Subject: Electric rod actuator for our catalogue

We sell machine components from a catalogue to small automation shops. Many want to replace an air cylinder that pushes, lifts or presses, and have no cabinet room for a separate drive. We would like an electric rod actuator with its controller built in. We expect to sell 3,000 a year. It is a middle-priced product: cost matters, but not ahead of holding a load safely.

The stroke is 100 mm and the top speed 125 mm/s. It must press with 873 N at up to 25 mm/s, move 55 kg on the customer's own guide at full speed, and lift 25 kg upright at 50 mm/s, with starts at 0.2 g. It should return to a taught position within 0.05 mm. The 25 kg must stay up when power fails or an outside emergency-stop relay cuts the motor supply. Unloaded, the rod may turn 2 degrees each way at most. It must survive 20 N m from a fitter who tightens the tip nut without holding the rod.

The customer's fixtures take an M10 x 1.25 male thread, at least 20 mm long. Machines mount the unit either by its front, with four M6 bolts on a 50 mm square round a 45 mm pilot hole, or on a flat base, with four M8 bolts 96 mm across by 129.5 mm along and the rod's axis 41 mm above the base. With the rod in, it has 510 mm of length, 130 mm of width and 85 mm of height above the base, not counting the cable's bend. It should weigh no more than 4 kg.

The supply is 24 V DC, with 48 W for the motor circuit. The PLC gives up to six PNP commands, reads four replies, and uses RS-485 for set-up. The unit works indoors, dry, at up to 40 °C; IP20 is enough. Users must be able to regrease it without taking it apart.

The designer's answer:

**1. The loads set force and speed apart**

- Pressing: 873 N along the rod, either way, at up to 25 mm/s.
- 55 kg on a guide: 55 x 0.2 x 9.81 = 108 N, plus about 54 N of guide friction, at 125 mm/s.
- 25 kg upright: 25 x 9.81 x 1.2 = 294 N at 50 mm/s.

No case needs top force at top speed, so a motor whose torque falls with speed will do.

**2. In line, because a folded drive is too wide**

A motor beside the rod, with a belt, would save length. But a 56.4 mm motor beside a 60 mm barrel reaches 86 mm from the axis. With 58 mm of foot on the other side that makes 144 mm, and 130 is allowed. On top it would stand about 127 mm high, and 85 is allowed. In line, the unit is 458 mm long with the rod in, which fits.

**3. A 4 mm ball screw, driven directly**

- At 90 % efficiency, 873 N x 4 mm / (2π x 0.9) = 0.62 N m. The NEMA 23 stepper holds 1.2 N m.
- Top speed is 125 / 4 x 60 = 1,875 rpm.
- An 8 mm lead would ask 1.23 N m, more than the motor holds. A 2 mm lead would ask 3,750 rpm, where a stepper has little torque left.
- A plain lead screw at about 40 % efficiency would ask 1.4 N m.

The 12 mm screw leaves a shoulder for an 8 mm bearing journal. An encoder of 800 counts a turn resolves 4 / 800 = 0.005 mm. A jaw coupling joins screw and motor. The screw's tail stops 1 mm short of its spider, so thrust stays out of the motor.

**4. A ball screw runs back, so a brake holds the load**

25 kg hanging turns the screw with 245 N x 4 mm / 2π x 0.9 = 0.14 N m. A spring-applied brake of 0.5 N m, released by 24 V, sits on the screw's tail ahead of the coupling, so once it has closed, even a broken coupling does not drop the load. It is not sized for the full push, which runs back at about 0.5 N m; the motor holds that.

**5. One bearing place takes the thrust**

A matched back-to-back pair, 8 x 22 x 7, takes thrust both ways. When the rod pushes, the outer rings press on a retainer with four M3 screws, 218 N each. The screw's free end only needs steadying, so it carries an acetal bush that slides inside the hollow rod.

**6. Two bars stop the rod turning and tie the body together**

A splined rod would also stop rotation, but costs more and is hard to wipe clean. Tie rods outside the tube would stand in the way of the feet. So two 6 mm bars run inside the tube, 21 mm from the axis, and acetal shoes in the nut carrier ride on them.

- Tie: 1.5 N m on each M5 thread gives 1.5 / (0.2 x 0.005) = 1,500 N. Together, 3,000 N clamps the tube against 873 N of thrust.
- Torque: 20 N m puts 20 / 0.042 = 476 N on each bar. At a third of the 175.5 mm span, with fixed ends, the moment is 4/27 x 476 x 175.5 = 12.4 N m, or 592 MPa. With 54 MPa of tension that is about 650 MPa. This calls for class 10.9, with 940 MPa of yield.
- The full shank enters a reamed seat in each housing, which spares the thread the bending.

**7. The foot pitch sets the tube, and the tube sets the carrier**

With feet 26 mm long, each against a housing, the free tube is 129.5 + 26 = 155.5 mm. Two 10 mm sockets make it 175.5. Bumpers (2 x 3), stroke (100) and overtravel (2 x 2.5) leave 64.5 mm for the carrier.

The 30 mm rod runs in a PTFE-lined bush 25 mm long. Its second bearing is an acetal ring on the carrier, with 0.2 mm of play in the 52 mm bore. Fully out, the two are only 69 mm apart, and a side force at the tip loads the bush more than three times over. The rod is therefore rated for axial load only.

A stroke displaces 705 mm² x 100 mm = 70 cm³ of air, which passes a filter breather in the front housing and so stays out of bearings and brake.

**8. Thrust into the feet without relying on friction**

The front foot stands behind the front housing and takes the reaction to a push. The rear foot stands ahead of the bearing housing and takes a pull. The bands only hold the tube down. Their screws get 0.5 N m, because the rear band lies over the wear ring when the rod is in. The squeeze on the bore is estimated at up to 0.14 mm and is still to be tested.

**9. The controller goes beside the motor**

Above the motor, the controller's room would reach 41 + 48 = 89 mm; below, it would pass through the base. On one side, 48 mm from the axis, it stays inside the feet's width. The board sits on an aluminium tray. Soft pads lead the driver's heat, estimated at 3.6 W, into the tray and on into the cover.

Brake and driver enable are fed from the relay's side of a diode, so a generating motor cannot keep them alive when the relay opens. Lowering 25 kg at 125 mm/s returns 245 x 0.125 x 0.9 = 28 W, and 27 ohms takes about 30 W.

**10. Making 3,000 a year**

- Housings, motor plate, feet: A380 die castings, machined at faces, seats and holes. Cored pockets have 1.5° of draft.
- Body tube and rod: stainless 304, turned from hollow stock, ground and polished. The tube is also honed. Rod tip: turned stainless 303.
- Guide bars: 23MnB4, cold headed, thread rolled, hardened, ground.
- Nut carrier: 6061-T6, turned and milled, anodised.
- Retainer, spacer, brake hub: turned steel; the hub's spline is hobbed.
- Cover: one 6063 extrusion, sawn and faced. Cap: moulded PC-ABS V0.
- Controller: four-layer FR4 board, placed and reflowed.
- Tray: 5052 sheet, laser cut, bent once. Bands: S355 strip, blanked and formed.
- Shoes and end bush: moulded acetal. Wear ring: turned acetal. Bumpers: die-cut rubber.
- Bought: ball screw, bearings, bush, seals, coupling, brake, motor, encoder, plugs, fasteners.

**11. Cables**

No cable moves with the rod. One 8 mm cable leaves the cap through a grommet and clamp. The brake's lead passes a split bush in the motor plate, and a sleeve on that plate keeps it off the coupling. Motor, encoder, brake, power and signals each have a plug on the board.

**Order of assembly**

1. Bearings, retainer with seal, and rear bumper into the bearing housing.
2. Carrier, shoes, wear ring, end bush and rod onto the screw. Screw through the bearings; spacer and locknut.
3. Front housing with bush, wiper, bumper, tube and breather over the rod. Run the rear set screws in lightly, clock the carrier with a pin through the grease port, fit both bars, then tighten the set screws.
4. Grease plug, rod tip, pin and nut.
5. Brake hub, brake in its housing, motor plate, and the brake's lead gripped in its bush.
6. Motor with coupling and encoder. Tighten the screw's clamp through the access hole and plug it.
7. Controller, cover, last two plugs, cap, feet and bands.

**Service**

- Grease: run the rod fully out, to home. The port then faces a nipple that feeds the ball nut. Further in, the port shows rod and bars.
- Controller: four screws free the cap. With the power and signal plugs pulled, the cover then slides off.

**Check against the brief**

- Stroke: met, 100 mm with 2.5 mm spare at each end.
- 873 N: torque met, 0.62 of 1.2 N m. Force at speed is to be tested; the estimate is 873 N up to 30 mm/s.
- 125 mm/s with 55 kg: to be tested, but the estimate falls short. If 0.2 g is held up to full speed, the rotor (190 g, 30 mm) takes another 0.066 N m, worth 93 N. That makes 255 N against about 230 N, so the motor needs more torque at speed.
- 25 kg at 50 mm/s: to be tested; about 390 N estimated at 80 mm/s against 294 + 93 = 387 N. It will not lift 25 kg at full speed.
- 0.05 mm: to be tested.
- Holding 25 kg: met, 0.5 against 0.14 N m. Stopping a falling load is to be tested.
- Rotation: met; 0.14 mm of play at 21 mm is 0.4° each way, and 2° is allowed.
- 20 N m: not met yet; the bars themselves stand it, but their front seats do not. The rod winds up by nearly 3°, so the tip also has spanner flats. Slip at the tube's joints and under the bands is still to be worked out. The bars' front seats hold only 8 mm of shank, where 12.4 N m presses with 6 x 12,400 / (6 x 8²) = 194 MPa. A380 yields at about 160 MPa, so seats and shanks must be longer.
- Tip, front and base interfaces: met, with 23 mm of tip thread for the 20 asked. The 45 mm pilot boss needs a minus tolerance. M6 socket heads clear the front barrel by only 0.36 mm, so washers do not fit. The feet's upper lugs overhang M8 socket heads by about 0.3 mm, so those bolts may be 25 mm long at most and are slipped in from the outer side.
- Room: met, 458 x 116 x 75 mm within 510 x 130 x 85.
- Mass: met, 3.18 kg, or about 3.4 kg with feet and bands, under the 4 kg limit.
- Supply of 48 W, and 40 °C: to be tested.
- Signals: met, six inputs, four outputs, RS-485.
- IP20: met; with the plugs in, no opening admits the 12 mm test finger.
- Regreasing: met; only a plug comes out, and the 7 mm port reaches the nipple.
- Price: not costed.

Tight spots still open: the bands' ears, at about 230 MPa of bending against 355 MPa of yield, depend on the 0.5 N m being kept, so the fitting instructions must state it. The braking resistor has little reserve; its heat under repeated lowering at 40 °C must be worked out, and the resistor sized to suit. Bearing and screw life still need a test.

design.py (build123d, millimetres) builds the pieces and their assembly, and ends with product, the parts list, where each made piece names the folder of its shop programs. Its other words: bodies: what moves as one, the first standing still; joins: how the copies of a body hold; joints: a tree, each at 0 in the pose drawn; stops: copies that meet at the end of a range; couples: gears, screws, belts and cables; cables: drawn only; order: each copy with the way it comes from, and how far; show: about six seconds of the product at work; stands: false if it is held, hung or bolted down; mounted: what a wall, door or bench holds; carries: the load of its use; yearly: how many are made in a year; spec: the ratings, loads, sizes and flows of such a product; drives: what moves each axis; tools: tool points with their payload; unit: two parts of one bought reducer or screw. Part 1 of 3:

FILE: design.py
"""Electric rod actuator with built-in controller: 100 mm stroke, 4 mm lead, holding brake, two feet.

The rod points to -x and the flange's face is x = 0. Pieces on the axis are built along their own Z,
which is the product's +x; their X is the product's +y and their Y is up.
"""
import math

from build123d import *


# ---------------------------------------------------------------- axis and stroke
AXIS_H = 41
STROKE, LEAD = 100, 4
OVERTRAVEL = 2.5
ROD_OUT = 70
LEAD_IN, EDGE = 0.5, 0.3  # chamfers at seats and at plain edges
SLIP = 0.04  # play of a spigot, taken off the shaft
PLAY = 0.1  # a side, where parts only pass each other
DRAFT, CORE_DRAFT = 1, 1.5  # die-cast outsides and cores
CORE_R, CORE_FLOOR_R = 2, 1  # corners of cored pockets
CLEAR = {2.5: 2.9, 3: 3.4, 4: 4.5, 5: 5.5}  # ISO 273 medium
PITCH = {2.5: 0.45, 3: 0.5, 4: 0.7, 5: 0.8}

# ---------------------------------------------------------------- body tube
TUBE_D, TUBE_FREE = 55, 155.5
TUBE_BORE, TUBE_SEAT = 52, 10  # honed to H8
TUBE_L = TUBE_FREE + 2 * TUBE_SEAT
TUBE_SCREW, TUBE_SCREWS, TUBE_SCREW_IN = 3, 4, 4.5  # size, count, distance from the housing's mouth
TUBE_SCREW_L, TUBE_HOLE_D, TUBE_DIMPLE_D = 3, 2, 3.5  # flush in the 2.5 wall; they seat in dimples and carry no thrust
TUBE_HOLE_AT = TUBE_SEAT - TUBE_SCREW_IN
# With the rod at home, the grease port on the far side faces the carrier's nipple; further in, it shows rod and bars.
GREASE_PORT_D, GREASE_PLUG_D, GREASE_LIP_D, GREASE_LIP_T, GREASE_GRIP = 7, 11, 9, 1.2, 0.4
# The air that the rod displaces passes a filter on the far side, and so stays out of bearings and brake.
BREATHER, BREATHER_ANGLE, BREATHER_L, BREATHER_FLATS, BREATHER_H, BREATHER_BORE = 5, -30, 4, 8, 3.5, 2.5  # M5

# ---------------------------------------------------------------- front housing
BOSS_D, BOSS_H = 45, 3
FLANGE, FLANGE_T, FLANGE_R = 64, 9, 3.5
FLANGE_PITCH, FLANGE_HOLE_D = 50, 6.6  # four M6 bolts
BARREL_D, FRONT_L = 60, 39
FRONT_FLOOR = FRONT_L - TUBE_SEAT
BUSH_D, BUSH_L, BUSH_GRIP = 34, 25, 0.06  # wrapped bush ISO 3547, 30 x 34 x 25
WIPER_D, WIPER_T, WIPER_LIP_T, WIPER_SQUEEZE, WIPER_GRIP, THROAT_D = 37, 4, 1, 0.35, 0.3, 31  # wiper 30 x 37 x 4
FRONT_HUB_D, FRONT_CORE_DEPTH = 39, 25
RIB_T, BAR_RIB_T = 3, 9
BAR_BOSS = (15, 10, 60)  # base, height and flank angle of the bosses that take the guide bars
BUMPER_D, BUMPER_BORE, BUMPER_T, BUMPER_NOTCH = 51, 31, 3, 6.6

# ---------------------------------------------------------------- bearing housing
REAR_L, COLLAR_D, COLLAR_L = 48.5, 65, 11
BEARING_BORE, BEARING_D, BEARING_W = 8, 22, 7  # ISO 15, size 708
INNER_RING_D, OUTER_RING_BORE, BALL_D, BALLS = 12.5, 17.5, 4, 8
OUTER_RING_RELIEF, SHIELD_T = 18.8, 0.5  # the narrow faces look outward, and each side has a seal
SHOULDER_BORE, SHOULDER_T = 18, 3
REAR_HUB_W, REAR_DECK, REAR_WALL_T, REAR_BORE = 29, 29, 4, 53
SOCKET_D, SOCKET_L, SPIGOT_L, SPIGOT_BORE = 55, 12, 11.5, 46
LOCK_SCREW, LOCK_SCREW_IN, LOCK_START = 5, 5.5, 60  # size, distance from the mouth, angle of the first
LOCK_SCREWS, LOCK_SCREW_L = 3, 6
DIMPLE_D, DIMPLE_PILOT_D, DIMPLE_DEPTH = 6.4, 2.5, 2.2
DIMPLE_DRAW = 0.2  # the dimples lie this much nearer the shoulder, so the screws draw the spigot home
RETAINER_D, RETAINER_FLATS, RETAINER_T, RETAINER_GAP, RETAINER_R = 38, 30, 3.5, 0.4, 15
RETAINER_SCREW, RETAINER_SCREW_L, RETAINER_TAP_DEPTH = 3, 10, 10
RETAINER_NOSE = REAR_DECK + RETAINER_GAP - TUBE_SEAT - SHOULDER_T - 2 * BEARING_W
SPACER_D, SPACER_BORE, SPACER_L = 12, 8.03, 6.5
RETAINER_BORE, SEAL_D, SEAL_T, SEAL_BORE, SEAL_GRIP, SEAL_SQUEEZE = 16, 18, 3, 13, 0.3, 0.2  # shaft seal 12 x 18 x 3 on the spacer

# ---------------------------------------------------------------- guide bars, which are also the tie rods
# Headed bolts of class 10.9 with a ground shank, which sits in a reamed seat of each housing; so the thread is spared the bending.
# At 1.5 N m each they clamp the tube between the housings with 3,000 N. They bear 20 N m on the rod, the tip nut's torque.
BAR_D, BAR_PLAY, BAR_R, BAR_L, BAR_SEAT = 6, 0.03, 21, 215, 11
BAR_HEAD_D, BAR_HEAD_H, BAR_KEY, BAR_KEY_DEPTH, BAR_HEAD_R = 10, 6, 5, 3.3, 0.3  # head as ISO 4762 M6
BAR_STUD, BAR_STUD_L, BAR_CONE_L, BAR_TAP_DEPTH = 5, 11.5, 1, 22  # M5; it pilots the bar through the shoes

# ---------------------------------------------------------------- rod, tip and nut carrier
ROD_SIZE, ROD_SHOWN = 30, 87
ROD_D, ROD_BORE = ROD_SIZE - SLIP, 26  # f7 in the bush
ROD_THREAD, ROD_PITCH = 27, 1  # M27 x 1; its twelve turns are stronger than the rod's wall
ROD_PILOT_D, ROD_PILOT_L, ROD_THREAD_L = 26.4, 13, 16
TIP_COLLAR_T, TIP_FLATS = 4, 27
STUD_D, STUD_PITCH, STUD_L = 10, 1.25, 25  # M10 x 1.25
STUD_RELIEF_D, STUD_RELIEF_L = 8.2, 2
TIP_PIN_D, TIP_PIN_AT, TIP_PIN_ANGLE = 3, 6, 135  # size, distance from the rod's end, angle of pin and flats
TIP_PLUG_L, TIP_PIN_L, TIP_PIN_WALL, TIP_PIN_SLOT, TIP_PIN_GRIP = 12, 30, 0.6, 0.3, 0.08  # spring pin ISO 8752, 3 x 30
CARRIER_L = TUBE_L - 2 * BUMPER_T - STROKE - 2 * OVERTRAVEL
CARRIER_D, CARRIER_NOSE_D, CARRIER_NOSE_L, CARRIER_BORE = 50.8, 40, 30, 20
WAIST_D, WAIST_END = 46, 45  # passes under the grease plug
SKIRT_BORE, SKIRT_L = 42, 13
CARRIER_SPIGOT_L, CARRIER_RELIEF_D, CARRIER_RELIEF_L = 14, 25.4, 2
CARRIER_SEAT = CARRIER_L - SKIRT_L
SLOT_W, SLOT_FLOOR_R = 7, 17.4  # grooves that clear the guide bars
SHOE_L, SHOE_W, SHOE_H, SHOE_R, SHOE_AT, SHOE_FLOOR_R = 16, 10, 7.8, 2.2, 42, 16  # pockets for the shoes that run on the bars
SHOE_GROOVE_W, SHOE_FLOOR_T, SHOE_SLIP = 6.2, 1.7, 0.05
WEAR_RING_PLAY, WEAR_RING_W, WEAR_RING_GAP, WEAR_RING_AT = 0.2, 8, 2, 47  # the rod's second bearing, free also where a band squeezes the tube; it keeps the shoes in
WEAR_RING_D, WEAR_GROOVE_D, WEAR_GROOVE_W = TUBE_BORE - WEAR_RING_PLAY, 49, WEAR_RING_W + 0.3
NIPPLE_D, NIPPLE_L, NIPPLE_AT, NIPPLE_GRIP, FUNNEL_D, DUCT_D = 6, 6, 37, 0.06, 4.5, 2.5  # its duct meets the ball nut's oil hole
PLASTIC_DRAFT, PLASTIC_GRIP = 0.6, 0.08

# ---------------------------------------------------------------- ball screw, 12 x 4
SCREW_D, TRACK_R, TRACK_DEPTH, SCREW_COLLAR_L = 12, 1.25, 1.1, 5
NUT_D, NUT_L, NUT_FLANGE_D, NUT_FLANGE_T, NUT_FLATS, NUT_PCD = 24, 35, 40, 8, 30, 32
NUT_SCREW, NUT_SCREW_L, NUT_TAP_DEPTH = 4, 16, 12
JOURNAL_L, LOCK_THREAD_END, LOCK_PITCH = 18, 36.5, 1  # M8 x 1 behind the journal
TAIL_D, TAIL_FLAT, TAIL_FLAT_L = 6, 1, 8
TAIL_GAP = 1  # the tail ends short of the coupling's spider, so that no thrust reaches the motor's shaft
END_PIN_D, END_PIN_L, CLIP_GROOVE_D, CLIP_D, CLIP_T = 8, 13.5, 6, 12, 0.7  # DIN 6799 size 6
END_BUSH_D, END_BUSH_L, END_BUSH_WALL, END_BUSH_PLAY, END_BUSH_CLEAR, VENT_D = 25.6, 9.5, 1.8, 0.2, 1.5, 3

# ---------------------------------------------------------------- brake and coupling
BRAKE_HOUSING_L = 49
WEB_T, WEB_BORE, BRAKE_SUNK, BRAKE_FLOOR, BRAKE_ROOM_D = 5, 20, 1.5, 3.5, 53
BRAKE_D, MAGNET_L, MAGNET_BORE, BRAKE_R = 45, 15, 17.5, 19.5
COIL_BORE, COIL_D, COIL_L = 22, 33, 11
ARMATURE_T, DISC_D, DISC_T, BRAKE_PLATE_T, AIR_GAP = 2.5, 33, 2.5, 2, 0.15
BRAKE_STUD_D, BRAKE_SPRING_D, BRAKE_SPRING_L, BRAKE_NOTCH = 4.5, 3, 9, 6.5
BRAKE_SCREW, BRAKE_SCREW_L, BRAKE_LEAD_R, BRAKE_LEAD_AT = 3, 20, 24.3, 13
BRAKE_OUTLET = (5, 5, 6)  # where the lead leaves the magnet
HUB_MODULE, HUB_TEETH, HUB_BACKLASH, HUB_D, HUB_L, HUB_TEETH_L = 0.8, 18, 0.1, 12, 19.5, 6
HUB_BORE, HUB_SCREW, HUB_SCREW_L, HUB_SCREW_AT = 6.02, 3, 4, 6
COUPLING_D, COUPLING_HUB_L, SPIDER_L, SPIDER_HUB_D = 20, 8.5, 8, 9
CLAMP_SCREW, CLAMP_SCREW_L, CLAMP_R, CLAMP_SEAT, CLAMP_SLIT = 2.5, 8, 5.5, 2.5, 1
ACCESS_D, ACCESS_PLUG_D, ACCESS_PLUG_L, ACCESS_HOLLOW_D = 6, 6.4, 6, 3.8  # reaches the clamp screw from the far side
ACCESS_HEAD_D, PLUG_FLANGE_T, PULL_TAB = 12, 1.5, (6, 1.5, 5)  # each rubber plug stops on a flange and is pulled by a tab

# ---------------------------------------------------------------- motor and encoder
MOTOR, MOTOR_R, MOTOR_L, MOTOR_FLANGE_T, BELL_L = 56.4, 4.5, 56, 5, 11  # NEMA 23
MOTOR_PITCH, MOTOR_PILOT_D, MOTOR_PILOT_H, MOTOR_HOLE_D = 47.14, 38.1, 1.6, 5  # NEMA 23
SHAFT_D, SHAFT_L, REAR_SHAFT_L = 6.35, 20.6, 9
ROTOR_NECK_D, ROTOR_MAGNET_D, ROTOR_MAGNET_T, BELL_FLOOR = 12, 27, 2, 1
YOKE_BORE, STATOR_BORE, ROTOR_D, POLES, POLE_W, COIL_T, COIL_END = 47, 30.2, 30, 8, 5, 3, 3
MOTOR_SCREW, MOTOR_SCREW_L, MOTOR_TAP_DEPTH, MOTOR_LEAD_AT = 4, 12, 9, (-13, 17)
ENCODER_D, ENCODER_L, ENCODER_BASE_T, ENCODER_WALL, ENCODER_PITCH = 34, 13, 2, 1.2, 46
ENCODER_BORE, ENCODER_EAR_W, ENCODER_SCREW, ENCODER_SCREW_L, ENCODER_LEAD_AT = 12, 8, 3, 6, (-4, -12)
CODE_DISC_D, CODE_DISC_T, CODE_DISC_AT, CODE_HUB_D = 25.4, 0.5, 6.5, 10
SENSOR_BOARD_T, FORK, FORK_R = 1, (8, 6, 8), 11.2

# ---------------------------------------------------------------- motor plate, cover and cap
BOX_H, BOX_FAR, BOX_NEAR, BOX_R = 68, 34, 48, 3  # height, and reach to each side of the axis
BEVEL_IN, BEVEL_H, BEVEL_R = 4, 12, 2
PLATE_T, PLATE_EDGE, COVER_L, CAP_T, CAP_R = 10, 0.8, 104, 4.5, 0.6
TIE_HOLES = [(x, y) for x in (30, -41) for y in (30, -30)]
TIE_SCREW, TIE_SCREW_L, TIE_HEAD_ROOM, TIE_SUNK = 3, 110, 5.8, 3
COVER_T, PORT_D, PORT_MOUTH, COVER_PLAY = 1.8, 6.6, 2.2, 0.5
PLATE_STEP, PLATE_WALL_T, PLATE_RIM, PLATE_CORE_HALF, PLATE_BAY_W = 2, 3.5, 4.5, 19, 50
PLATE_BORE, PLATE_SEAT_L, PLATE_RECESS_D = MOTOR_PILOT_D + SLIP, 4, 37.5
GUARD_D, GUARD_BORE, GUARD_L, GUARD_WINDOW = 28.5, 24, 25, 7  # a sleeve round the coupling keeps the brake's lead off it
LEAD_HOLE_D, LEAD_HOLE_R, LEAD_CHANNEL_W = 8, 18.6, 12  # the brake's plug passes through
BRAKE_LEAD_D, LEAD_BUSH_D, LEAD_BUSH_GRIP, LEAD_BUSH_SLIT = 1.6, 9.5, 0.5, 0.2  # a split bush then grips the lead, drawn taut
CAP_WALL, CAP_RIM, CAP_BOSS_D, CAP_DRAFT = 2.2, 1.9, 9, 1
CAP_RIB_T, CAP_RIB_H, CAP_RIB_L, CAP_RIB_PITCH = 1.3, 2.5, 4, 30
CABLE_D = 8
CABLE_AT = (19, 3)
GROMMET_HOLE_D, GROMMET_D, GROMMET_LIP, GROMMET_NECK_D, GROMMET_NECK_L = 12, 15, 1.5, 11, 5
CABLE_CLAMP_T, CABLE_CLAMP_W, CABLE_CLAMP_SQUEEZE, CABLE_CLAMP_LOCK = 2, 4.5, 0.35, (4, 5)
LAMP_D, LAMP_HOLE_D, LAMP_L, LAMP_AT = 3, 3.1, 8.5, (-35.5, 12)

# ---------------------------------------------------------------- controller
TRAY_T, TRAY_R, TRAY_W, TRAY_L, TRAY_Y = 2, 2, 48, 100, -44.7
TRAY_EDGE_Y, TRAY_EAR_Y, TRAY_EAR_W, TRAY_NOTCH_W, TRAY_CORNER_R = -29.4, -37.2, 63.4, 14, 1
TONGUE_W, TONGUE_L, TONGUE_PLAY = 20, 3.8, 0.2  # rests in a slot of the cap
TRAY_HOLES = [(-33.3, y) for y in (28, -28)]
TRAY_SCREW, TRAY_SCREW_L, TRAY_TAP_DEPTH = 3, 8, 9
STANDOFF_D, STANDOFF_L, BOARD_SCREW_L = 4.2, 5, 5
BOARD_L, BOARD_W, BOARD_T, BOARD_R, BOARD_AT, BOARD_HOLE_D = 94, 50, 1.6, 2, 5, 3.2
BOARD_HOLES = [(x, y) for x in (5, 89) for y in (18, -18)]
PAD_L, PAD_W, PAD_T, PAD_AT = 36, 20, 3.5, (27, -13.5)  # under the bridges and the braking resistors
COVER_PAD_L, COVER_PAD_W, COVER_PAD_T, COVER_PAD_AT = 50, 40, 2, 36  # leads their heat on from the tray into the cover
SOCKETS = {  # length, width, height, and middle on the board
    "Motor": (12.4, 5.8, 7, (63, -15)),  # JST XH, 4 poles
    "Power": (14.9, 5.8, 7, (85, 4)),  # JST XH, 5 poles
    "Signal": (13.9, 5, 6, (74, -5)),  # JST PHD, 12 poles
    "Encoder": (11.9, 4.5, 6, (74, 12)),  # JST PH, 5 poles
    "Brake": (5.9, 4.8, 7.6, (64, 0)),  # JST PH, 2 poles, lying
}
SOCKET_WALL, SOCKET_FLOOR, PLUG_HEAD, PLUG_KEY = 0.7, 1.5, 2.5, 1.2
LEAD_PLUG, LINK_PLUG = (24, 16, 8), (10, 8, 4.5)
LEAD_POLES, LINK_POLES, PLUG_WAY = 16, 3, 1.2
LEAD_PLUG_AT, LINK_PLUG_AT = (224, -7, 146), (233, 1, -15)  # x, y and heading on the floor
SLEEVE_D = 9
LOOP_BEND = 3.4  # radius of the service loops, in diameters

# ---------------------------------------------------------------- feet and bands
FOOT_W, FOOT_L, FOOT_T = 116, 26, 6
FOOT_PITCH, FOOT_HOLE_D = 96, 9  # M8 bolts
FOOT_WALL_Y, FOOT_HEAD_Y, FOOT_HEAD_H, FOOT_TOP, FOOT_R = 32.5, 42, 8.5, AXIS_H + 3, 1
FOOT_RIB_Y, FOOT_RIB_W, FOOT_PLAY, FOOT_STOCK = 6, 4, 0.1, 0.7  # saddle ribs, and stock on the milled faces
BAND_W, BAND_T, BAND_R, BAND_END_Y = 20, 2.5, 2.5, 41
BAND_SCREW, BAND_SCREW_Y = 4, 35.5
BAND_SCREW_L, BAND_GAP = 10, 0.5  # the ears stay clear of the foot, so the screws, at 0.5 N m, squeeze the tube
BAND_EAR = FOOT_TOP + BAND_GAP - AXIS_H

# ---------------------------------------------------------------- stations along x
X_TUBE = FRONT_FLOOR
X_REAR = FRONT_L + TUBE_FREE
X_BEARING = X_REAR + TUBE_SEAT + SHOULDER_T
X_SPACER = X_BEARING + 2 * BEARING_W
X_RETAINER = X_REAR + REAR_DECK + RETAINER_GAP
X_BRAKE_HOUSING = X_REAR + REAR_L
X_BRAKE = X_BRAKE_HOUSING - BRAKE_SUNK
X_DISC = X_BRAKE + MAGNET_L + ARMATURE_T + AIR_GAP / 2
X_HUB = X_BEARING + LOCK_THREAD_END
X_PLATE = X_BRAKE_HOUSING + BRAKE_HOUSING_L
X_COVER = X_PLATE + PLATE_T
X_MOTOR = X_COVER + PLATE_STEP
X_ENCODER = X_MOTOR + MOTOR_L
X_SPIDER = X_MOTOR - SHAFT_L - SPIDER_L
X_CLAMP = X_SPIDER - COUPLING_HUB_L / 2
X_CAP = X_COVER + COVER_L
X_CARRIER = X_TUBE + BUMPER_T + OVERTRAVEL + STROKE - ROD_OUT
X_NUT = X_CARRIER + CARRIER_SEAT
X_GREASE = X_TUBE + BUMPER_T + OVERTRAVEL + NIPPLE_AT
X_END_PIN = X_TUBE + BUMPER_T - CARRIER_SPIGOT_L - END_BUSH_CLEAR
X_TIP = -ROD_SHOWN - TIP_COLLAR_T - STUD_L
FOOT_X = (FRONT_L, X_REAR - FOOT_L)  # each foot is slid up to a housing, and so takes the thrust of one direction
ROD_L = ROD_SHOWN + X_CARRIER

UP = (Align.CENTER, Align.CENTER, Align.MIN)
DOWN = (Align.CENTER, Align.CENTER, Align.MAX)


# ================================================================ outlines of the turned faces
def chamfered(*points):
    """An outline of (diameter, z) points; a third number chamfers that corner."""
    outline = []
    for k, (d, z, *size) in enumerate(points):
        for d2, z2, *_ in (points[k - 1], points[k + 1]) if size else ():
            share = size[0] / math.hypot((d2 - d) / 2, z2 - z)
            outline.append((d + (d2 - d) * share, z + (z2 - z) * share))
        if not size:
            outline.append((d, z))
    return outline


def section(outline):
    """The half section inside an outline, to be revolved about Z."""
    with BuildSketch(Plane.XZ) as half:
        Polygon(*[(d / 2, z) for d, z in outline], align=None)
    return half.sketch


def slope(degrees):
    return math.tan(math.radians(degrees))


FRONT_BOSS = chamfered((0, -BOSS_H), (BOSS_D, -BOSS_H, LEAD_IN), (BOSS_D, 0), (0, 0))
FRONT_BARREL = chamfered((0, FRONT_L), (BARREL_D, FRONT_L, LEAD_IN), (BARREL_D, FLANGE_T), (0, FLANGE_T))
FRONT_SEATS = chamfered(
    (BARREL_D, FRONT_L), (TUBE_D, FRONT_L, LEAD_IN), (TUBE_D, FRONT_FLOOR), (BUSH_D, FRONT_FLOOR, LEAD_IN),
    (BUSH_D, FRONT_FLOOR - BUSH_L), (THROAT_D, FRONT_FLOOR - BUSH_L), (THROAT_D, WIPER_T - BOSS_H))
WIPER_SEAT = chamfered((BOSS_D, -BOSS_H), (WIPER_D, -BOSS_H, LEAD_IN), (WIPER_D, WIPER_T - BOSS_H), (THROAT_D, WIPER_T - BOSS_H))

REAR_OUTSIDE = chamfered(
    (0, 0), (BARREL_D, 0, LEAD_IN), (BARREL_D, REAR_L - COLLAR_L), (COLLAR_D, REAR_L - COLLAR_L, LEAD_IN),
    (COLLAR_D, REAR_L, EDGE), (0, REAR_L))
REAR_TUBE_SEAT = chamfered((BARREL_D, 0), (TUBE_D, 0, LEAD_IN), (TUBE_D, TUBE_SEAT), (SHOULDER_BORE, TUBE_SEAT))
REAR_SEATS = chamfered(
    (COLLAR_D, REAR_L), (SOCKET_D, REAR_L, LEAD_IN), (SOCKET_D, REAR_L - SOCKET_L), (REAR_BORE, REAR_L - SOCKET_L),
    (REAR_BORE, REAR_DECK), (BEARING_D, REAR_DECK, LEAD_IN), (BEARING_D, TUBE_SEAT + SHOULDER_T),
    (SHOULDER_BORE, TUBE_SEAT + SHOULDER_T), (SHOULDER_BORE, TUBE_SEAT))

SPIGOT = chamfered((0, -SPIGOT_L), (SOCKET_D - SLIP, -SPIGOT_L, LEAD_IN), (SOCKET_D - SLIP, 0), (0, 0))
BRAKE_BARREL = chamfered((0, 0), (COLLAR_D, 0, EDGE), (COLLAR_D, BRAKE_HOUSING_L, EDGE), (0, BRAKE_HOUSING_L))
BRAKE_ROOM_MOUTH = BRAKE_ROOM_D + 2 * slope(DRAFT) * (BRAKE_HOUSING_L - SOCKET_L - BRAKE_FLOOR)
BRAKE_SOCKET = chamfered(
    (COLLAR_D, BRAKE_HOUSING_L), (SOCKET_D, BRAKE_HOUSING_L, LEAD_IN), (SOCKET_D, BRAKE_HOUSING_L - SOCKET_L),
    (BRAKE_ROOM_MOUTH, BRAKE_HOUSING_L - SOCKET_L))
BRAKE_SEAT = chamfered(
    (BRAKE_ROOM_D, BRAKE_FLOOR), (BRAKE_D, BRAKE_FLOOR, LEAD_IN), (BRAKE_D, -BRAKE_SUNK), (WEB_BORE, -BRAKE_SUNK),
    (WEB_BORE, -BRAKE_SUNK - WEB_T))
PLATE_SEAT = chamfered((SPIGOT_BORE, PLATE_T + PLATE_STEP), (PLATE_BORE, PLATE_T + PLATE_STEP, LEAD_IN), (PLATE_BORE, PLATE_T + PLATE_STEP - PLATE_SEAT_L))

TIP_FRONT = chamfered(
    (0, X_TIP + ROD_SHOWN), (STUD_D, X_TIP + ROD_SHOWN, 1), (STUD_D, -TIP_COLLAR_T), (ROD_D, -TIP_COLLAR_T, LEAD_IN), (ROD_D, 0))
TIP_PLUG = chamfered((0, TIP_PLUG_L), (ROD_PILOT_D - SLIP, TIP_PLUG_L, 0.8), (ROD_PILOT_D - SLIP, 0), (ROD_D, 0))
ROD_FRONT = chamfered((ROD_D, 0), (ROD_PILOT_D, 0, LEAD_IN), (ROD_PILOT_D, ROD_PILOT_L), (ROD_BORE, ROD_PILOT_L))
BAR_OUTSIDE = chamfered(
    (0, -BAR_L), (BAR_STUD, -BAR_L, LEAD_IN), (BAR_STUD, BAR_STUD_L - BAR_L), (BAR_D - BAR_PLAY, BAR_STUD_L + BAR_CONE_L - BAR_L),
    (BAR_D - BAR_PLAY, 0, BAR_HEAD_R), (BAR_HEAD_D, 0), (BAR_HEAD_D, BAR_HEAD_H, LEAD_IN), (0, BAR_HEAD_H))
CARRIER_OUTSIDE = chamfered(
    (0, -CARRIER_SPIGOT_L), (ROD_THREAD, -CARRIER_SPIGOT_L, 0.8), (ROD_THREAD, 0), (CARRIER_NOSE_D, 0, EDGE),
    (CARRIER_NOSE_D, CARRIER_NOSE_L), (WAIST_D, CARRIER_NOSE_L, LEAD_IN), (WAIST_D, WAIST_END), (CARRIER_D, WAIST_END, LEAD_IN),
    (CARRIER_D, CARRIER_L, LEAD_IN), (0, CARRIER_L))
CARRIER_INSIDE = chamfered(
    (CARRIER_D, CARRIER_L), (SKIRT_BORE, CARRIER_L, LEAD_IN), (SKIRT_BORE, CARRIER_SEAT), (NUT_D, CARRIER_SEAT, LEAD_IN),
    (NUT_D, CARRIER_SEAT - NUT_L + NUT_FLANGE_T - 1), (CARRIER_BORE, CARRIER_SEAT - NUT_L + NUT_FLANGE_T - 1))
WEAR_RING_OUTSIDE = chamfered((0, 0), (WEAR_RING_D, 0, LEAD_IN), (WEAR_RING_D, WEAR_RING_W), (0, WEAR_RING_W))
RETAINER_OUTSIDE = chamfered(
    (0, -RETAINER_NOSE), (BEARING_D - 2 * SLIP, -RETAINER_NOSE, EDGE), (BEARING_D - 2 * SLIP, 0), (RETAINER_D, 0, EDGE),
    (RETAINER_D, RETAINER_T, EDGE), (0, RETAINER_T))
SEAL_SEAT = chamfered(
    (RETAINER_D, RETAINER_T), (SEAL_D, RETAINER_T, EDGE), (SEAL_D, RETAINER_T - SEAL_T), (RETAINER_BORE, RETAINER_T - SEAL_T), (RETAINER_BORE, -RETAINER_NOSE))
HUB_TIP_D = HUB_MODULE * (HUB_TEETH + 2)
HUB_OUTSIDE = chamfered(
    (0, 0), (HUB_D, 0, EDGE), (HUB_D, HUB_L - HUB_TEETH_L), (HUB_TIP_D, HUB_L - HUB_TEETH_L, EDGE), (HUB_TIP_D, HUB_L, LEAD_IN), (0, HUB_L))


def bore(outline):
    """The room inside a bore's outline, whose first point lies on the face beside its mouth."""
    return section([(0, outline[0][1]), *outline[1:], (0, outline[-1][1])])


def sleeve(outside, inside, length, edge=EDGE):
    """The half section of a plain sleeve with its four edges broken."""
    middle = (inside, length / 2)
    return section(chamfered(middle, (inside, 0, edge), (outside, 0, edge), (outside, length, edge), (inside, length, edge), middle)[1:-1])


def radial(d, z, count, start=0):
    """Places round a barrel, each with its Z pointing outward."""
    return [Rot(0, 0, start + 360 * k / count) * Pos(d / 2, 0, z) * Rot(0, 90, 0) for k in range(count)]


def cores(outline, top, depth):
    """Drafted pockets with rounded floors, sunk from z = top."""
    with BuildPart() as pockets:
        extrude(outline.moved(Pos(0, 0, top)), amount=depth, dir=(0, 0, -1), taper=CORE_DRAFT)
        fillet(pockets.edges().group_by(Axis.Z)[0], CORE_FLOOR_R)
    return pockets.part


# ================================================================ housings and tube
def flange_outline():
    with BuildSketch(Plane.XY.offset(FLANGE_T)) as square:
        RectangleRounded(FLANGE, FLANGE, FLANGE_R)
    return square.sketch


def front_cores():
    """Four pockets between the bush's hub and the barrel."""
    with BuildSketch() as outline:
        Circle(TUBE_BORE / 2)
        Circle(FRONT_HUB_D / 2, mode=Mode.SUBTRACT)
        Rectangle(BARREL_D, RIB_T, mode=Mode.SUBTRACT)
        with PolarLocations(BAR_R + 1, 2, 90):
            Trapezoid(*BAR_BOSS, rotation=-90, mode=Mode.SUBTRACT)
        fillet(outline.vertices(), CORE_R)
    return cores(outline.sketch, FRONT_FLOOR, FRONT_CORE_DEPTH)


def make_front_housing():
    with BuildPart() as housing:
        extrude(flange_outline(), amount=-FLANGE_T, taper=DRAFT)
        revolve(section(FRONT_BOSS), Axis.Z)
        revolve(section(FRONT_BARREL), Axis.Z)
        revolve(bore(FRONT_SEATS), Axis.Z, mode=Mode.SUBTRACT)
        revolve(bore(WIPER_SEAT), Axis.Z, mode=Mode.SUBTRACT)
        add(front_cores(), mode=Mode.SUBTRACT)
        with Locations((0, 0, FLANGE_T)), GridLocations(FLANGE_PITCH, FLANGE_PITCH, 2, 2):
            Hole(FLANGE_HOLE_D / 2, FLANGE_T)
        with Locations((0, 0, FRONT_FLOOR)), PolarLocations(BAR_R, 2, 90):
            CounterSinkHole(BAR_D / 2, BAR_D / 2 + EDGE, BAR_SEAT, 90)
            Hole(BAR_STUD / 2, BAR_TAP_DEPTH)
        with Locations(*radial(BARREL_D, FRONT_L - TUBE_SCREW_IN, TUBE_SCREWS)):
            Hole(TUBE_SCREW / 2, TUBE_SCREW_L)
        with Locations(*radial(BARREL_D, FRONT_L - TUBE_SCREW_IN, 1, BREATHER_ANGLE)):
            Hole(BREATHER / 2, BREATHER_L)
    return housing.part


def make_body_tube():
    with BuildPart() as tube:
        revolve(sleeve(TUBE_D - SLIP, TUBE_BORE, TUBE_L, LEAD_IN), Axis.Z)
        for z in (TUBE_HOLE_AT, TUBE_L - TUBE_HOLE_AT):
            with Locations(*radial(TUBE_D - SLIP, z, TUBE_SCREWS)):
                CounterSinkHole(TUBE_HOLE_D / 2, TUBE_DIMPLE_D / 2, TUBE_SCREW_L, 90)
        with Locations(*radial(TUBE_D, TUBE_HOLE_AT, 1, BREATHER_ANGLE)):
            Hole(CLEAR[BREATHER] / 2, BREATHER_L)
        with Locations(*radial(TUBE_D, X_GREASE - X_TUBE, 1)):
            Hole(GREASE_PORT_D / 2, BREATHER_L)
    return tube.part


def make_breather():
    """z = 0 is the face that bears on the housing; the disc in its head is the filter."""
    with BuildPart() as breather:
        extrude(hexagon(BREATHER_FLATS), amount=BREATHER_H)
        revolve(shank(BREATHER, BREATHER_L), Axis.Z)
        Cylinder(BREATHER_BORE / 2, BREATHER_L, align=DOWN, mode=Mode.SUBTRACT)
        with Locations((0, 0, BREATHER_H)):
            Hole(BREATHER_FLATS / 2 - 1, LEAD_IN)
    return breather.part


def make_grease_plug():
    """z = 0 lies on the tube; the lip snaps behind its wall."""
    neck, wall = GREASE_PORT_D + GREASE_GRIP, (TUBE_D - SLIP - TUBE_BORE) / 2
    with BuildPart() as plug:
        revolve(section(chamfered(
            (0, PLUG_FLANGE_T), (GREASE_PLUG_D, PLUG_FLANGE_T, LEAD_IN), (GREASE_PLUG_D, 0), (neck, 0), (neck, -wall), (GREASE_LIP_D, -wall),
            (GREASE_PORT_D - 1, -wall - GREASE_LIP_T), (FUNNEL_D, -wall - GREASE_LIP_T), (FUNNEL_D, 0), (0, 0))), Axis.Z)
        Box(*PULL_TAB, align=UP)
    return plug.part


def rear_cores():
    """Four pockets round the bearings' hub."""
    with BuildSketch() as outline:
        Circle(TUBE_BORE / 2)
        Rectangle(REAR_HUB_W, REAR_HUB_W, mode=Mode.SUBTRACT)
        Rectangle(BARREL_D, RIB_T, mode=Mode.SUBTRACT)
        Rectangle(BAR_RIB_T, BARREL_D, mode=Mode.SUBTRACT)
        fillet(outline.vertices(), CORE_R)
    return cores(outline.sketch, REAR_DECK, REAR_DECK - TUBE_SEAT - REAR_WALL_T)


def make_bearing_housing():
    with BuildPart() as housing:
        revolve(section(REAR_OUTSIDE), Axis.Z)
        revolve(bore(REAR_TUBE_SEAT[:-1]), Axis.Z, mode=Mode.SUBTRACT)
        revolve(bore(REAR_SEATS), Axis.Z, mode=Mode.SUBTRACT)
        add(rear_cores(), mode=Mode.SUBTRACT)
        with Locations((0, 0, REAR_DECK)), PolarLocations(RETAINER_R, 4, 45):
            Hole(RETAINER_SCREW / 2, RETAINER_TAP_DEPTH)
        with Locations((0, 0, REAR_DECK)), PolarLocations(BAR_R, 2, 90):
            CounterSinkHole(BAR_D / 2, BAR_D / 2 + LEAD_IN, REAR_DECK - TUBE_SEAT, 90)
        with Locations(*radial(BARREL_D, TUBE_SCREW_IN, TUBE_SCREWS)):
            Hole(TUBE_SCREW / 2, TUBE_SCREW_L)
        with Locations(*radial(COLLAR_D, REAR_L - LOCK_SCREW_IN, LOCK_SCREWS, LOCK_START)):
            Hole(LOCK_SCREW / 2, LOCK_SCREW_L + 1)
    return housing.part


def spigot_core(floor):
    """The drafted hollow of a spigot, from its end to z = floor."""
    with BuildPart() as core, Locations((0, 0, -SPIGOT_L - 1)):
        depth = floor + SPIGOT_L + 1
        Cone(SPIGOT_BORE / 2 + depth * slope(CORE_DRAFT), SPIGOT_BORE / 2, depth, align=UP)
        fillet(core.edges().sort_by(Axis.Z)[-1], CORE_FLOOR_R)
    return core.part


def dimple_places():
    return radial(SOCKET_D - SLIP, DIMPLE_DRAW - LOCK_SCREW_IN, LOCK_SCREWS, LOCK_START)


def make_brake_housing():
    with BuildPart() as housing:
        revolve(section(BRAKE_BARREL), Axis.Z)
        revolve(section(SPIGOT), Axis.Z)
        revolve(bore(BRAKE_SOCKET + BRAKE_SEAT), Axis.Z, mode=Mode.SUBTRACT)
        add(spigot_core(-BRAKE_SUNK - WEB_T), mode=Mode.SUBTRACT)
        with Locations((0, 0, -BRAKE_SUNK)), PolarLocations(BRAKE_R, 3):
            Hole(BRAKE_SCREW / 2, WEB_T)
        with Locations(*dimple_places()):
            CounterSinkHole(DIMPLE_PILOT_D / 2, DIMPLE_D / 2, DIMPLE_DEPTH, 90)
        with Locations(*radial(COLLAR_D, BRAKE_HOUSING_L - LOCK_SCREW_IN, LOCK_SCREWS, LOCK_START)):
            Hole(LOCK_SCREW / 2, LOCK_SCREW_L + 1)
        with Locations(Pos(COLLAR_D / 2, CLAMP_R, X_CLAMP - X_BRAKE_HOUSING) * Rot(0, 90, 0)):
            Hole(ACCESS_D / 2, COLLAR_D / 4)
    return housing.part


# ================================================================ motor plate, cover and cap
def box_outline(inset=0):
    """The outline of plate, cover and cap: square on the far side, bevelled over the controller."""
    half = BOX_H / 2
    upper = [(BOX_FAR, half), (BEVEL_IN - BOX_NEAR, half), (-BOX_NEAR, half - BEVEL_H)]
    with BuildSketch() as outline:
        Polygon(*upper, *[(x, -y) for x, y in upper[::-1]], align=None)
        if inset:
            offset(amount=-inset, kind=Kind.INTERSECTION)
        far = outline.vertices().group_by(Axis.X)[-1]
        fillet(far, BOX_R)
        fillet(outline.vertices().filter_by(lambda v: v.X < 0), BEVEL_R)
    return outline.sketch


def plate_step_outline():
    """The step that locates the cover, clear of its four screw ports."""
    with BuildSketch(Plane.XY.offset(PLATE_T)) as outline:
        add(box_outline(COVER_T + COVER_PLAY))
        for x, y in TIE_HOLES:
            with Locations((x + math.copysign(PORT_D / 2, x), y + math.copysign(PORT_D / 2, y))):
                RectangleRounded(2 * (PORT_D + COVER_PLAY), 2 * (PORT_D + COVER_PLAY), PORT_D / 2, mode=Mode.SUBTRACT)
    return outline.sketch


def plate_cores():
    """Four pockets round the motor's pilot ring, the recess inside it, and the channel for the brake's lead."""
    reach, near = BOX_FAR - PLATE_RIM, BOX_NEAR - PLATE_RIM
    with BuildSketch() as outline:
        with Locations(((reach - near) / 2, 0)):
            Rectangle(reach + near, 2 * PLATE_CORE_HALF)
        Rectangle(2 * PLATE_CORE_HALF, 2 * reach)
        with Locations((-near, 0)):
            Rectangle(near - MOTOR / 2, PLATE_BAY_W, align=(Align.MIN, Align.CENTER))
        Circle(SPIGOT_BORE / 2, mode=Mode.SUBTRACT)
        for angle in (45, -45):
            Rectangle(2 * BOX_H, 2 * RIB_T, rotation=angle, mode=Mode.SUBTRACT)
        fillet(outline.vertices(), CORE_R - LEAD_IN)
        Circle(PLATE_RECESS_D / 2)
    with BuildPart() as pockets:
        add(cores(outline.sketch, PLATE_T + PLATE_STEP, PLATE_T + PLATE_STEP - PLATE_WALL_T))
        with BuildSketch(Plane.XY.offset(PLATE_WALL_T)), Locations((-SPIGOT_BORE / 2, 0)):
            Rectangle(LEAD_CHANNEL_W + 2 * CORE_R, LEAD_CHANNEL_W)
        extrude(amount=PLATE_T + PLATE_STEP - PLATE_WALL_T, taper=-CORE_DRAFT)
    return pockets.part


def guard_core():
    """The drafted bore of the coupling's guard."""
    length = GUARD_L + PLATE_WALL_T
    with BuildPart() as core, Locations((0, 0, -GUARD_L)):
        Cone(GUARD_BORE / 2 - length * slope(CORE_DRAFT), GUARD_BORE / 2, length, align=UP)
    return core.part


def guard():
    """The sleeve round the coupling, with a window toward the clamp screw."""
    with BuildPart() as body:
        with BuildSketch(Plane.XZ) as half:
            Polygon((0, -GUARD_L), (GUARD_D / 2 - GUARD_L * slope(CORE_DRAFT), -GUARD_L), (GUARD_D / 2, 0), (GUARD_D / 2 + CORE_R, 0),
                    (GUARD_D / 2 + CORE_R, 1), (0, 1), align=None)
            fillet(half.vertices().sort_by_distance((GUARD_D / 2, 0, 0))[0], CORE_FLOOR_R)
        revolve(axis=Axis.Z)
        with BuildSketch(Plane.XY.offset(X_CLAMP - X_PLATE + GUARD_WINDOW / 2)), Locations((0, CLAMP_R)):
            Rectangle(GUARD_D, GUARD_WINDOW, align=(Align.MIN, Align.CENTER))
        extrude(amount=-GUARD_L / 2, taper=-2 * CORE_DRAFT, mode=Mode.SUBTRACT)
    return body.part


def plate_body(stock=0):
    """The plate and its step; stock is left on the two faces that are turned."""
    with BuildPart() as body:
        extrude(box_outline().moved(Pos(0, 0, PLATE_T)), amount=-PLATE_T - stock, taper=DRAFT)
        chamfer(body.edges().group_by(Axis.Z)[0], PLATE_EDGE + stock)
        extrude(plate_step_outline(), amount=PLATE_STEP + stock)
        fillet(body.faces().filter_by(Plane.XY).sort_by(Axis.Z)[1].inner_wires()[0].edges(), COVER_PLAY)
    return body.part


def make_motor_plate():
    top = PLATE_T + PLATE_STEP
    with BuildPart() as plate:
        add(plate_body())
        revolve(section(SPIGOT), Axis.Z)
        add(spigot_core(0), mode=Mode.SUBTRACT)
        add(guard())
        add(guard_core(), mode=Mode.SUBTRACT)
        revolve(bore(PLATE_SEAT), Axis.Z, mode=Mode.SUBTRACT)
        add(plate_cores(), mode=Mode.SUBTRACT)
        with Locations((-LEAD_HOLE_R, 0, PLATE_WALL_T)):
            Hole(LEAD_HOLE_D / 2, PLATE_WALL_T + CORE_FLOOR_R)
        with Locations((0, 0, top)), GridLocations(MOTOR_PITCH, MOTOR_PITCH, 2, 2):
            Hole(MOTOR_SCREW / 2, MOTOR_TAP_DEPTH)
        with Locations(*[(x, y, top) for x, y in TRAY_HOLES]):
            Hole(TRAY_SCREW / 2, TRAY_TAP_DEPTH)
        with Locations(*[(x, y, PLATE_T) for x, y in TIE_HOLES]):
            Hole(TIE_SCREW / 2, PLATE_T)
        with Locations(*dimple_places()):
            CounterSinkHole(DIMPLE_PILOT_D / 2, DIMPLE_D / 2, DIMPLE_DEPTH, 90)
    return plate.part


def make_lead_bush():
    """z = 0 is the underside of its flange."""
    body = LEAD_HOLE_D + LEAD_BUSH_GRIP
    with BuildPart() as bush:
        revolve(section(chamfered(
            (BRAKE_LEAD_D, 1), (LEAD_BUSH_D, 1, EDGE), (LEAD_BUSH_D, 0), (body, 0), (body, -PLATE_WALL_T, LEAD_IN), (BRAKE_LEAD_D, -PLATE_WALL_T))), Axis.Z)
        Box(LEAD_BUSH_D, LEAD_BUSH_SLIT, 2 * PLATE_WALL_T, align=(Align.MIN, Align.CENTER, Align.CENTER), mode=Mode.SUBTRACT)
    return bush.part


def cover_section():
    with BuildSketch() as room:
        add(box_outline(COVER_T))
        with Locations(*TIE_HOLES):
            Circle(PORT_D / 2, mode=Mode.SUBTRACT)
    with BuildSketch() as profile:
        add(box_outline())
        add(room.sketch, mode=Mode.SUBTRACT)
        for x, y in TIE_HOLES:  # open screw ports
            with Locations(Pos(x, y) * Rot(0, 0, math.degrees(math.atan2(-math.copysign(1, y), -math.copysign(1, x))))):
                Circle(CLEAR[TIE_SCREW] / 2, mode=Mode.SUBTRACT)
                Rectangle(PORT_D, PORT_MOUTH, align=(Align.MIN, Align.CENTER), mode=Mode.SUBTRACT)
    return profile.sketch


def make_motor_cover():
    with BuildPart() as cover:
        extrude(cover_section(), amount=COVER_L)
    return cover.part


def cap_outside():
    with BuildPart() as body:
        extrude(box_outline(), amount=CAP_T, taper=CAP_DRAFT)
        fillet(body.edges().group_by(Axis.Z)[-1], CAP_R)
    return body.part


def cap_hollow():
    """The room inside the rim, between the four screw bosses."""
    with BuildPart() as hollow:
        with BuildSketch() as outline:
            add(box_outline(CAP_RIM))
            with Locations(*TIE_HOLES):
                Circle(CAP_BOSS_D / 2, mode=Mode.SUBTRACT)
            fillet(outline.vertices().filter_by(lambda v: abs(v.Y) > BOX_H / 2 - BEVEL_H + 1), CORE_R)
        extrude(amount=CAP_T - CAP_WALL, taper=DRAFT)
        fillet(hollow.edges().group_by(Axis.Z)[-1], CAP_R)
    return hollow.part


def make_end_cap():
    floor = CAP_T - CAP_WALL
    inside = BOX_FAR - COVER_T - COVER_PLAY
    with BuildPart() as cap:
        add(cap_outside())
        add(cap_hollow(), mode=Mode.SUBTRACT)
        for reach, height in ((inside + 1, floor), (inside, floor + CAP_RIB_H)):  # ribs that enter the cover
            with BuildSketch(Plane.XY.offset(floor)), PolarLocations(reach, 3, -90, 270), GridLocations(0, CAP_RIB_PITCH, 1, 2):
                Rectangle(CAP_RIB_L, CAP_RIB_T, align=(Align.MAX, Align.CENTER))
            extrude(amount=-height, taper=DRAFT)
        with BuildSketch(Plane.XY.offset(floor)), GridLocations(0, TONGUE_W / 2, 1, 2):  # forks for the tray's tongue
            with Locations((TRAY_Y - TONGUE_PLAY, 0)):
                Rectangle(CAP_RIM, CAP_RIB_T, align=(Align.MAX, Align.CENTER))
            with Locations((TRAY_Y + TRAY_T + TONGUE_PLAY, 0)):
                Rectangle(CAP_RIB_L, CAP_RIB_T, align=(Align.MIN, Align.CENTER))
        extrude(amount=-floor, taper=DRAFT)
        mouth = cap.edges().filter_by_position(Axis.X, TRAY_Y - LEAD_IN, TRAY_Y + TRAY_T + LEAD_IN).filter_by(Axis.Y)
        chamfer(mouth.group_by(Axis.Z)[0], LEAD_IN)
        with Locations(*[(x, y, CAP_T) for x, y in TIE_HOLES]):
            Hole(CLEAR[TIE_SCREW] / 2)
            Cone(TIE_HEAD_ROOM / 2, TIE_HEAD_ROOM / 2 + TIE_SUNK * slope(DRAFT), TIE_SUNK, align=DOWN, mode=Mode.SUBTRACT)
        with Locations((*CABLE_AT, CAP_T)):
            Hole(GROMMET_HOLE_D / 2)
        with Locations((*LAMP_AT, CAP_T)):
            Hole(LAMP_HOLE_D / 2)
    return cap.part


# ================================================================ rod and carrier
def make_rod():
    with BuildPart() as rod:
        Cylinder(ROD_D / 2, ROD_L, align=UP)
        chamfer(rod.edges().filter_by(GeomType.CIRCLE), EDGE)
        Hole(ROD_BORE / 2)
        revolve(bore(ROD_FRONT), Axis.Z, mode=Mode.SUBTRACT)
        with Locations((0, 0, ROD_L)):
            CounterSinkHole(ROD_THREAD / 2, ROD_THREAD / 2 + EDGE, ROD_THREAD_L, 90)
        with Locations(*radial(ROD_D, TIP_PIN_AT, 1)):
            Hole(TIP_PIN_D / 2)
    return rod.part


def groove(floor_d, outside_d, start, width):
    return section([(floor_d, start), (outside_d + 1, start), (outside_d + 1, start + width), (floor_d, start + width)])


def make_rod_tip():
    with BuildPart() as tip:
        revolve(section(TIP_FRONT + TIP_PLUG[-2::-1]), Axis.Z)
        revolve(groove(STUD_RELIEF_D, STUD_D, -TIP_COLLAR_T - STUD_RELIEF_L, STUD_RELIEF_L), Axis.Z, mode=Mode.SUBTRACT)
        with PolarLocations(TIP_FLATS / 2, 2):  # spanner flats
            Box(ROD_D, ROD_D, TIP_COLLAR_T, align=(Align.MIN, Align.CENTER, Align.MAX), mode=Mode.SUBTRACT)
        with Locations(*radial(ROD_D, TIP_PIN_AT, 1)):
            Hole(TIP_PIN_D / 2)
    return tip.part

def make_nut_carrier():
    with BuildPart() as carrier:
        revolve(section(CARRIER_OUTSIDE), Axis.Z)
        revolve(groove(CARRIER_RELIEF_D, ROD_THREAD, -CARRIER_RELIEF_L, CARRIER_RELIEF_L), Axis.Z, mode=Mode.SUBTRACT)
        revolve(groove(WEAR_GROOVE_D, CARRIER_D, WEAR_RING_AT, WEAR_GROOVE_W), Axis.Z, mode=Mode.SUBTRACT)
        revolve(bore(CARRIER_INSIDE), Axis.Z, mode=Mode.SUBTRACT)
        Hole(CARRIER_BORE / 2)
        with Locations((0, 0, CARRIER_SEAT)), PolarLocations(NUT_PCD / 2, 4, 45):
            Hole(NUT_SCREW / 2, NUT_TAP_DEPTH)
        with PolarLocations(SLOT_FLOOR_R, 2, 90):
            Box(CARRIER_D, SLOT_W, CARRIER_L, align=(Align.MIN, Align.CENTER, Align.MIN), mode=Mode.SUBTRACT)
        with BuildSketch(*[Plane(place) for place in shoe_places()]):
            RectangleRounded(SHOE_L, SHOE_W, SHOE_R)
        extrude(amount=CARRIER_D / 2, mode=Mode.SUBTRACT)
        with Locations(*radial(WAIST_D, NIPPLE_AT, 1)):
            Hole(NIPPLE_D / 2, NIPPLE_L)
            with Locations((0, 0, -NIPPLE_L)):
                CounterSinkHole(DUCT_D / 2, NIPPLE_D / 2, NIPPLE_L, 118)
    return carrier.part


def shoe_places():
    return radial(2 * SHOE_FLOOR_R, SHOE_AT, 2, 90)


def shoe_groove():
    """The way for the bar, open toward the tube and flared at both ends."""
    centre, half = SHOE_FLOOR_T + SHOE_GROOVE_W / 2, SHOE_GROOVE_W / 2
    with BuildPart() as way:
        for x, flare in ((-SHOE_L / 2, LEAD_IN), (2 * LEAD_IN - SHOE_L / 2, 0), (SHOE_L / 2 - 2 * LEAD_IN, 0), (SHOE_L / 2, LEAD_IN)):
            side, top = half + flare, half + flare + (SHOE_H - centre) * slope(PLASTIC_DRAFT)
            with BuildSketch(Plane.YZ.offset(x)):
                with BuildLine():
                    Polyline((side, centre), (top, SHOE_H), (-top, SHOE_H), (-side, centre))
                    ThreePointArc((-side, centre), (0, centre - side), (side, centre))
                make_face()
        loft(ruled=True)
    return way.part


def make_guide_shoe():
    """z = 0 lies on the pocket's floor, and X runs along the bar."""
    with BuildPart() as shoe:
        with BuildSketch(Plane.XY.offset(SHOE_H)):
            RectangleRounded(SHOE_L - SHOE_SLIP, SHOE_W - SHOE_SLIP, SHOE_R)
        extrude(amount=-SHOE_H, taper=PLASTIC_DRAFT)
        add(shoe_groove(), mode=Mode.SUBTRACT)
    return shoe.part


def make_grease_nipple():
    """z = 0 is its face, flush with the carrier; the check ball is left out"""
    with BuildPart() as nipple:
        revolve(section(chamfered(
            (FUNNEL_D, 0), (NIPPLE_D + NIPPLE_GRIP, 0), (NIPPLE_D + NIPPLE_GRIP, -NIPPLE_L, LEAD_IN), (DUCT_D, -NIPPLE_L), (DUCT_D, -1))), Axis.Z)
    return nipple.part


def make_wear_ring():
    with BuildPart() as ring:
        revolve(section(WEAR_RING_OUTSIDE), Axis.Z)
        Hole(WEAR_GROOVE_D / 2)
        Box(WEAR_RING_D, WEAR_RING_GAP, WEAR_RING_W, align=(Align.MIN, Align.CENTER, Align.MIN), mode=Mode.SUBTRACT)
    return ring.part


def make_end_bush():
    hole, wall = END_PIN_D + END_BUSH_PLAY, END_BUSH_WALL
    lean = 2 * END_BUSH_L * slope(PLASTIC_DRAFT)
    with BuildPart() as bush:
        revolve(section(chamfered((hole, 0), (END_BUSH_D, 0), (END_BUSH_D - lean, END_BUSH_L, LEAD_IN), (hole + lean, END_BUSH_L))), Axis.Z)
        with BuildSketch():
            Circle(END_BUSH_D / 2 - wall)
            Circle(hole / 2 + wall, mode=Mode.SUBTRACT)
        extrude(amount=END_BUSH_L - wall, taper=CORE_DRAFT, mode=Mode.SUBTRACT)
        fillet(bush.edges().filter_by_position(Axis.Z, END_BUSH_L - wall - EDGE, END_BUSH_L - wall + EDGE), LEAD_IN)
        with PolarLocations((END_BUSH_D + hole) / 4, 3):  # the air in the rod breathes through these
            Hole(VENT_D / 2)
    return bush.part


def make_guide_bar():
    """z = 0 is the underside of the head, which bears on the bearing housing."""
    with BuildPart() as bar:
        revolve(section(BAR_OUTSIDE), Axis.Z)
        extrude(hexagon(BAR_KEY, BAR_HEAD_H), amount=-BAR_KEY_DEPTH, mode=Mode.SUBTRACT)
    return bar.part


def make_bumper():
    with BuildPart() as bumper:
        with BuildSketch():
            Circle(BUMPER_D / 2)
            Circle(BUMPER_BORE / 2, mode=Mode.SUBTRACT)
            with PolarLocations(BAR_R + BUMPER_NOTCH, 2, 90):
                SlotCenterToCenter(2 * BUMPER_NOTCH, BUMPER_NOTCH, mode=Mode.SUBTRACT)
        extrude(amount=BUMPER_T)
    return bumper.part


def make_rod_bush():
    with BuildPart() as bush:
        revolve(sleeve(BUSH_D + BUSH_GRIP, ROD_SIZE + SLIP / 2, BUSH_L, LEAD_IN), Axis.Z)
    return bush.part


def make_wiper():
    lip, rim, case = ROD_D - 2 * WIPER_SQUEEZE, WIPER_D - 2 * WIPER_LIP_T, WIPER_D + WIPER_GRIP
    with BuildPart() as wiper:
        revolve(section([(case, 0), (case, WIPER_T - LEAD_IN), (case - 2 * LEAD_IN, WIPER_T), (THROAT_D, WIPER_T), (lip, LEAD_IN), (lip, 0),
                         (THROAT_D, 0), (THROAT_D + 2 * WIPER_LIP_T, WIPER_T / 2), (rim, WIPER_T / 2), (rim, 0)]), Axis.Z)
    return wiper.part


# ================================================================ ball screw and its bearings
def make_ball_screw():
    """z = 0 is the shoulder that bears on the first bearing."""
    front, tail = X_END_PIN - X_BEARING, X_SPIDER - TAIL_GAP - X_BEARING
    track = SCREW_D / 2 + TRACK_R - TRACK_DEPTH
    with BuildPart() as turn:
        with BuildLine() as helix:
            Helix(LEAD, LEAD, track)
        with BuildSketch(Plane.XZ), Locations((track, 0)):
            Circle(TRACK_R)
        sweep(path=helix.line, is_frenet=True)
    turns = int((-front - SCREW_COLLAR_L) / LEAD) + 1
    with BuildPart() as screw:
        Cylinder(SCREW_D / 2, -front, align=DOWN, rotation=(0, 0, 90))
        with Locations(*[(0, 0, -SCREW_COLLAR_L - LEAD * (k + 1)) for k in range(turns)]):
            add(turn.part, mode=Mode.SUBTRACT)
        revolve(section(chamfered((0, front), (END_PIN_D, front), (END_PIN_D, front - END_PIN_L, LEAD_IN), (0, front - END_PIN_L))), Axis.Z)
        revolve(groove(CLIP_GROOVE_D, END_PIN_D, front - END_BUSH_L - END_BUSH_PLAY - CLIP_T, CLIP_T + PLAY / 2), Axis.Z, mode=Mode.SUBTRACT)
        revolve(section(chamfered((0, 0), (BEARING_BORE, 0), (BEARING_BORE, LOCK_THREAD_END, EDGE), (TAIL_D, LOCK_THREAD_END),
                                  (TAIL_D, tail, LEAD_IN), (0, tail))), Axis.Z)
        with Locations((TAIL_D / 2 - TAIL_FLAT, 0, LOCK_THREAD_END + HUB_SCREW_AT)):
            Box(TAIL_D, TAIL_D, TAIL_FLAT_L, align=(Align.MIN, Align.CENTER, Align.CENTER), mode=Mode.SUBTRACT)
    return screw.part


def make_ball_nut():
    """z = 0 is the flange's bearing face."""
    nose = NUT_FLANGE_T - NUT_L
    with BuildPart() as nut:
        with BuildSketch():
            Circle(NUT_FLANGE_D / 2)
            Rectangle(NUT_FLANGE_D, NUT_FLATS, mode=Mode.INTERSECT)
        extrude(amount=NUT_FLANGE_T)
        revolve(section(chamfered((0, 0), (NUT_D - SLIP, 0), (NUT_D - SLIP, nose, LEAD_IN), (0, nose))), Axis.Z)
        Hole(SCREW_D / 2 + PLAY)
        with PolarLocations(NUT_PCD / 2, 4, 45), Locations((0, 0, NUT_FLANGE_T)):
            Hole(CLEAR[NUT_SCREW] / 2, NUT_FLANGE_T)
        with Locations(*radial(NUT_D, NIPPLE_AT - CARRIER_SEAT, 1)):  # oil hole
            Hole(DUCT_D / 2, NUT_D / 2)
    return nut.part


def make_inner_ring():
    with BuildPart() as ring:
        revolve(sleeve(INNER_RING_D, BEARING_BORE, BEARING_W), Axis.Z)
        with Locations((0, 0, BEARING_W / 2)):
            Torus((BEARING_BORE + BEARING_D) / 4, (BALL_D + SLIP) / 2, mode=Mode.SUBTRACT)
    return ring.part


def make_outer_ring():
    """z = 0 is the back, whose wide face lies against the other bearing's."""
    with BuildPart() as ring:
        revolve(sleeve(BEARING_D, OUTER_RING_BORE, BEARING_W), Axis.Z)
        with Locations((0, 0, BEARING_W)):
            Hole(OUTER_RING_RELIEF / 2, BEARING_W / 3)
        for z in (EDGE, BEARING_W - EDGE - SHIELD_T):
            revolve(groove(INNER_RING_D + 2 * PLAY, OUTER_RING_RELIEF, z, SHIELD_T), Axis.Z)
        with Locations((0, 0, BEARING_W / 2)), PolarLocations((BEARING_BORE + BEARING_D) / 4, BALLS, 180 / BALLS):
            Sphere(BALL_D / 2, rotation=(0, 0, 180))
    return ring.part


def make_retainer():
    with BuildPart() as retainer:
        revolve(section(RETAINER_OUTSIDE), Axis.Z)
        Box(RETAINER_D + 1, RETAINER_FLATS, RETAINER_D, mode=Mode.INTERSECT)  # the flats clear the bars' heads
        revolve(bore(SEAL_SEAT), Axis.Z, mode=Mode.SUBTRACT)
        with PolarLocations(RETAINER_R, 4, 45):
            Hole(CLEAR[RETAINER_SCREW] / 2)
    return retainer.part
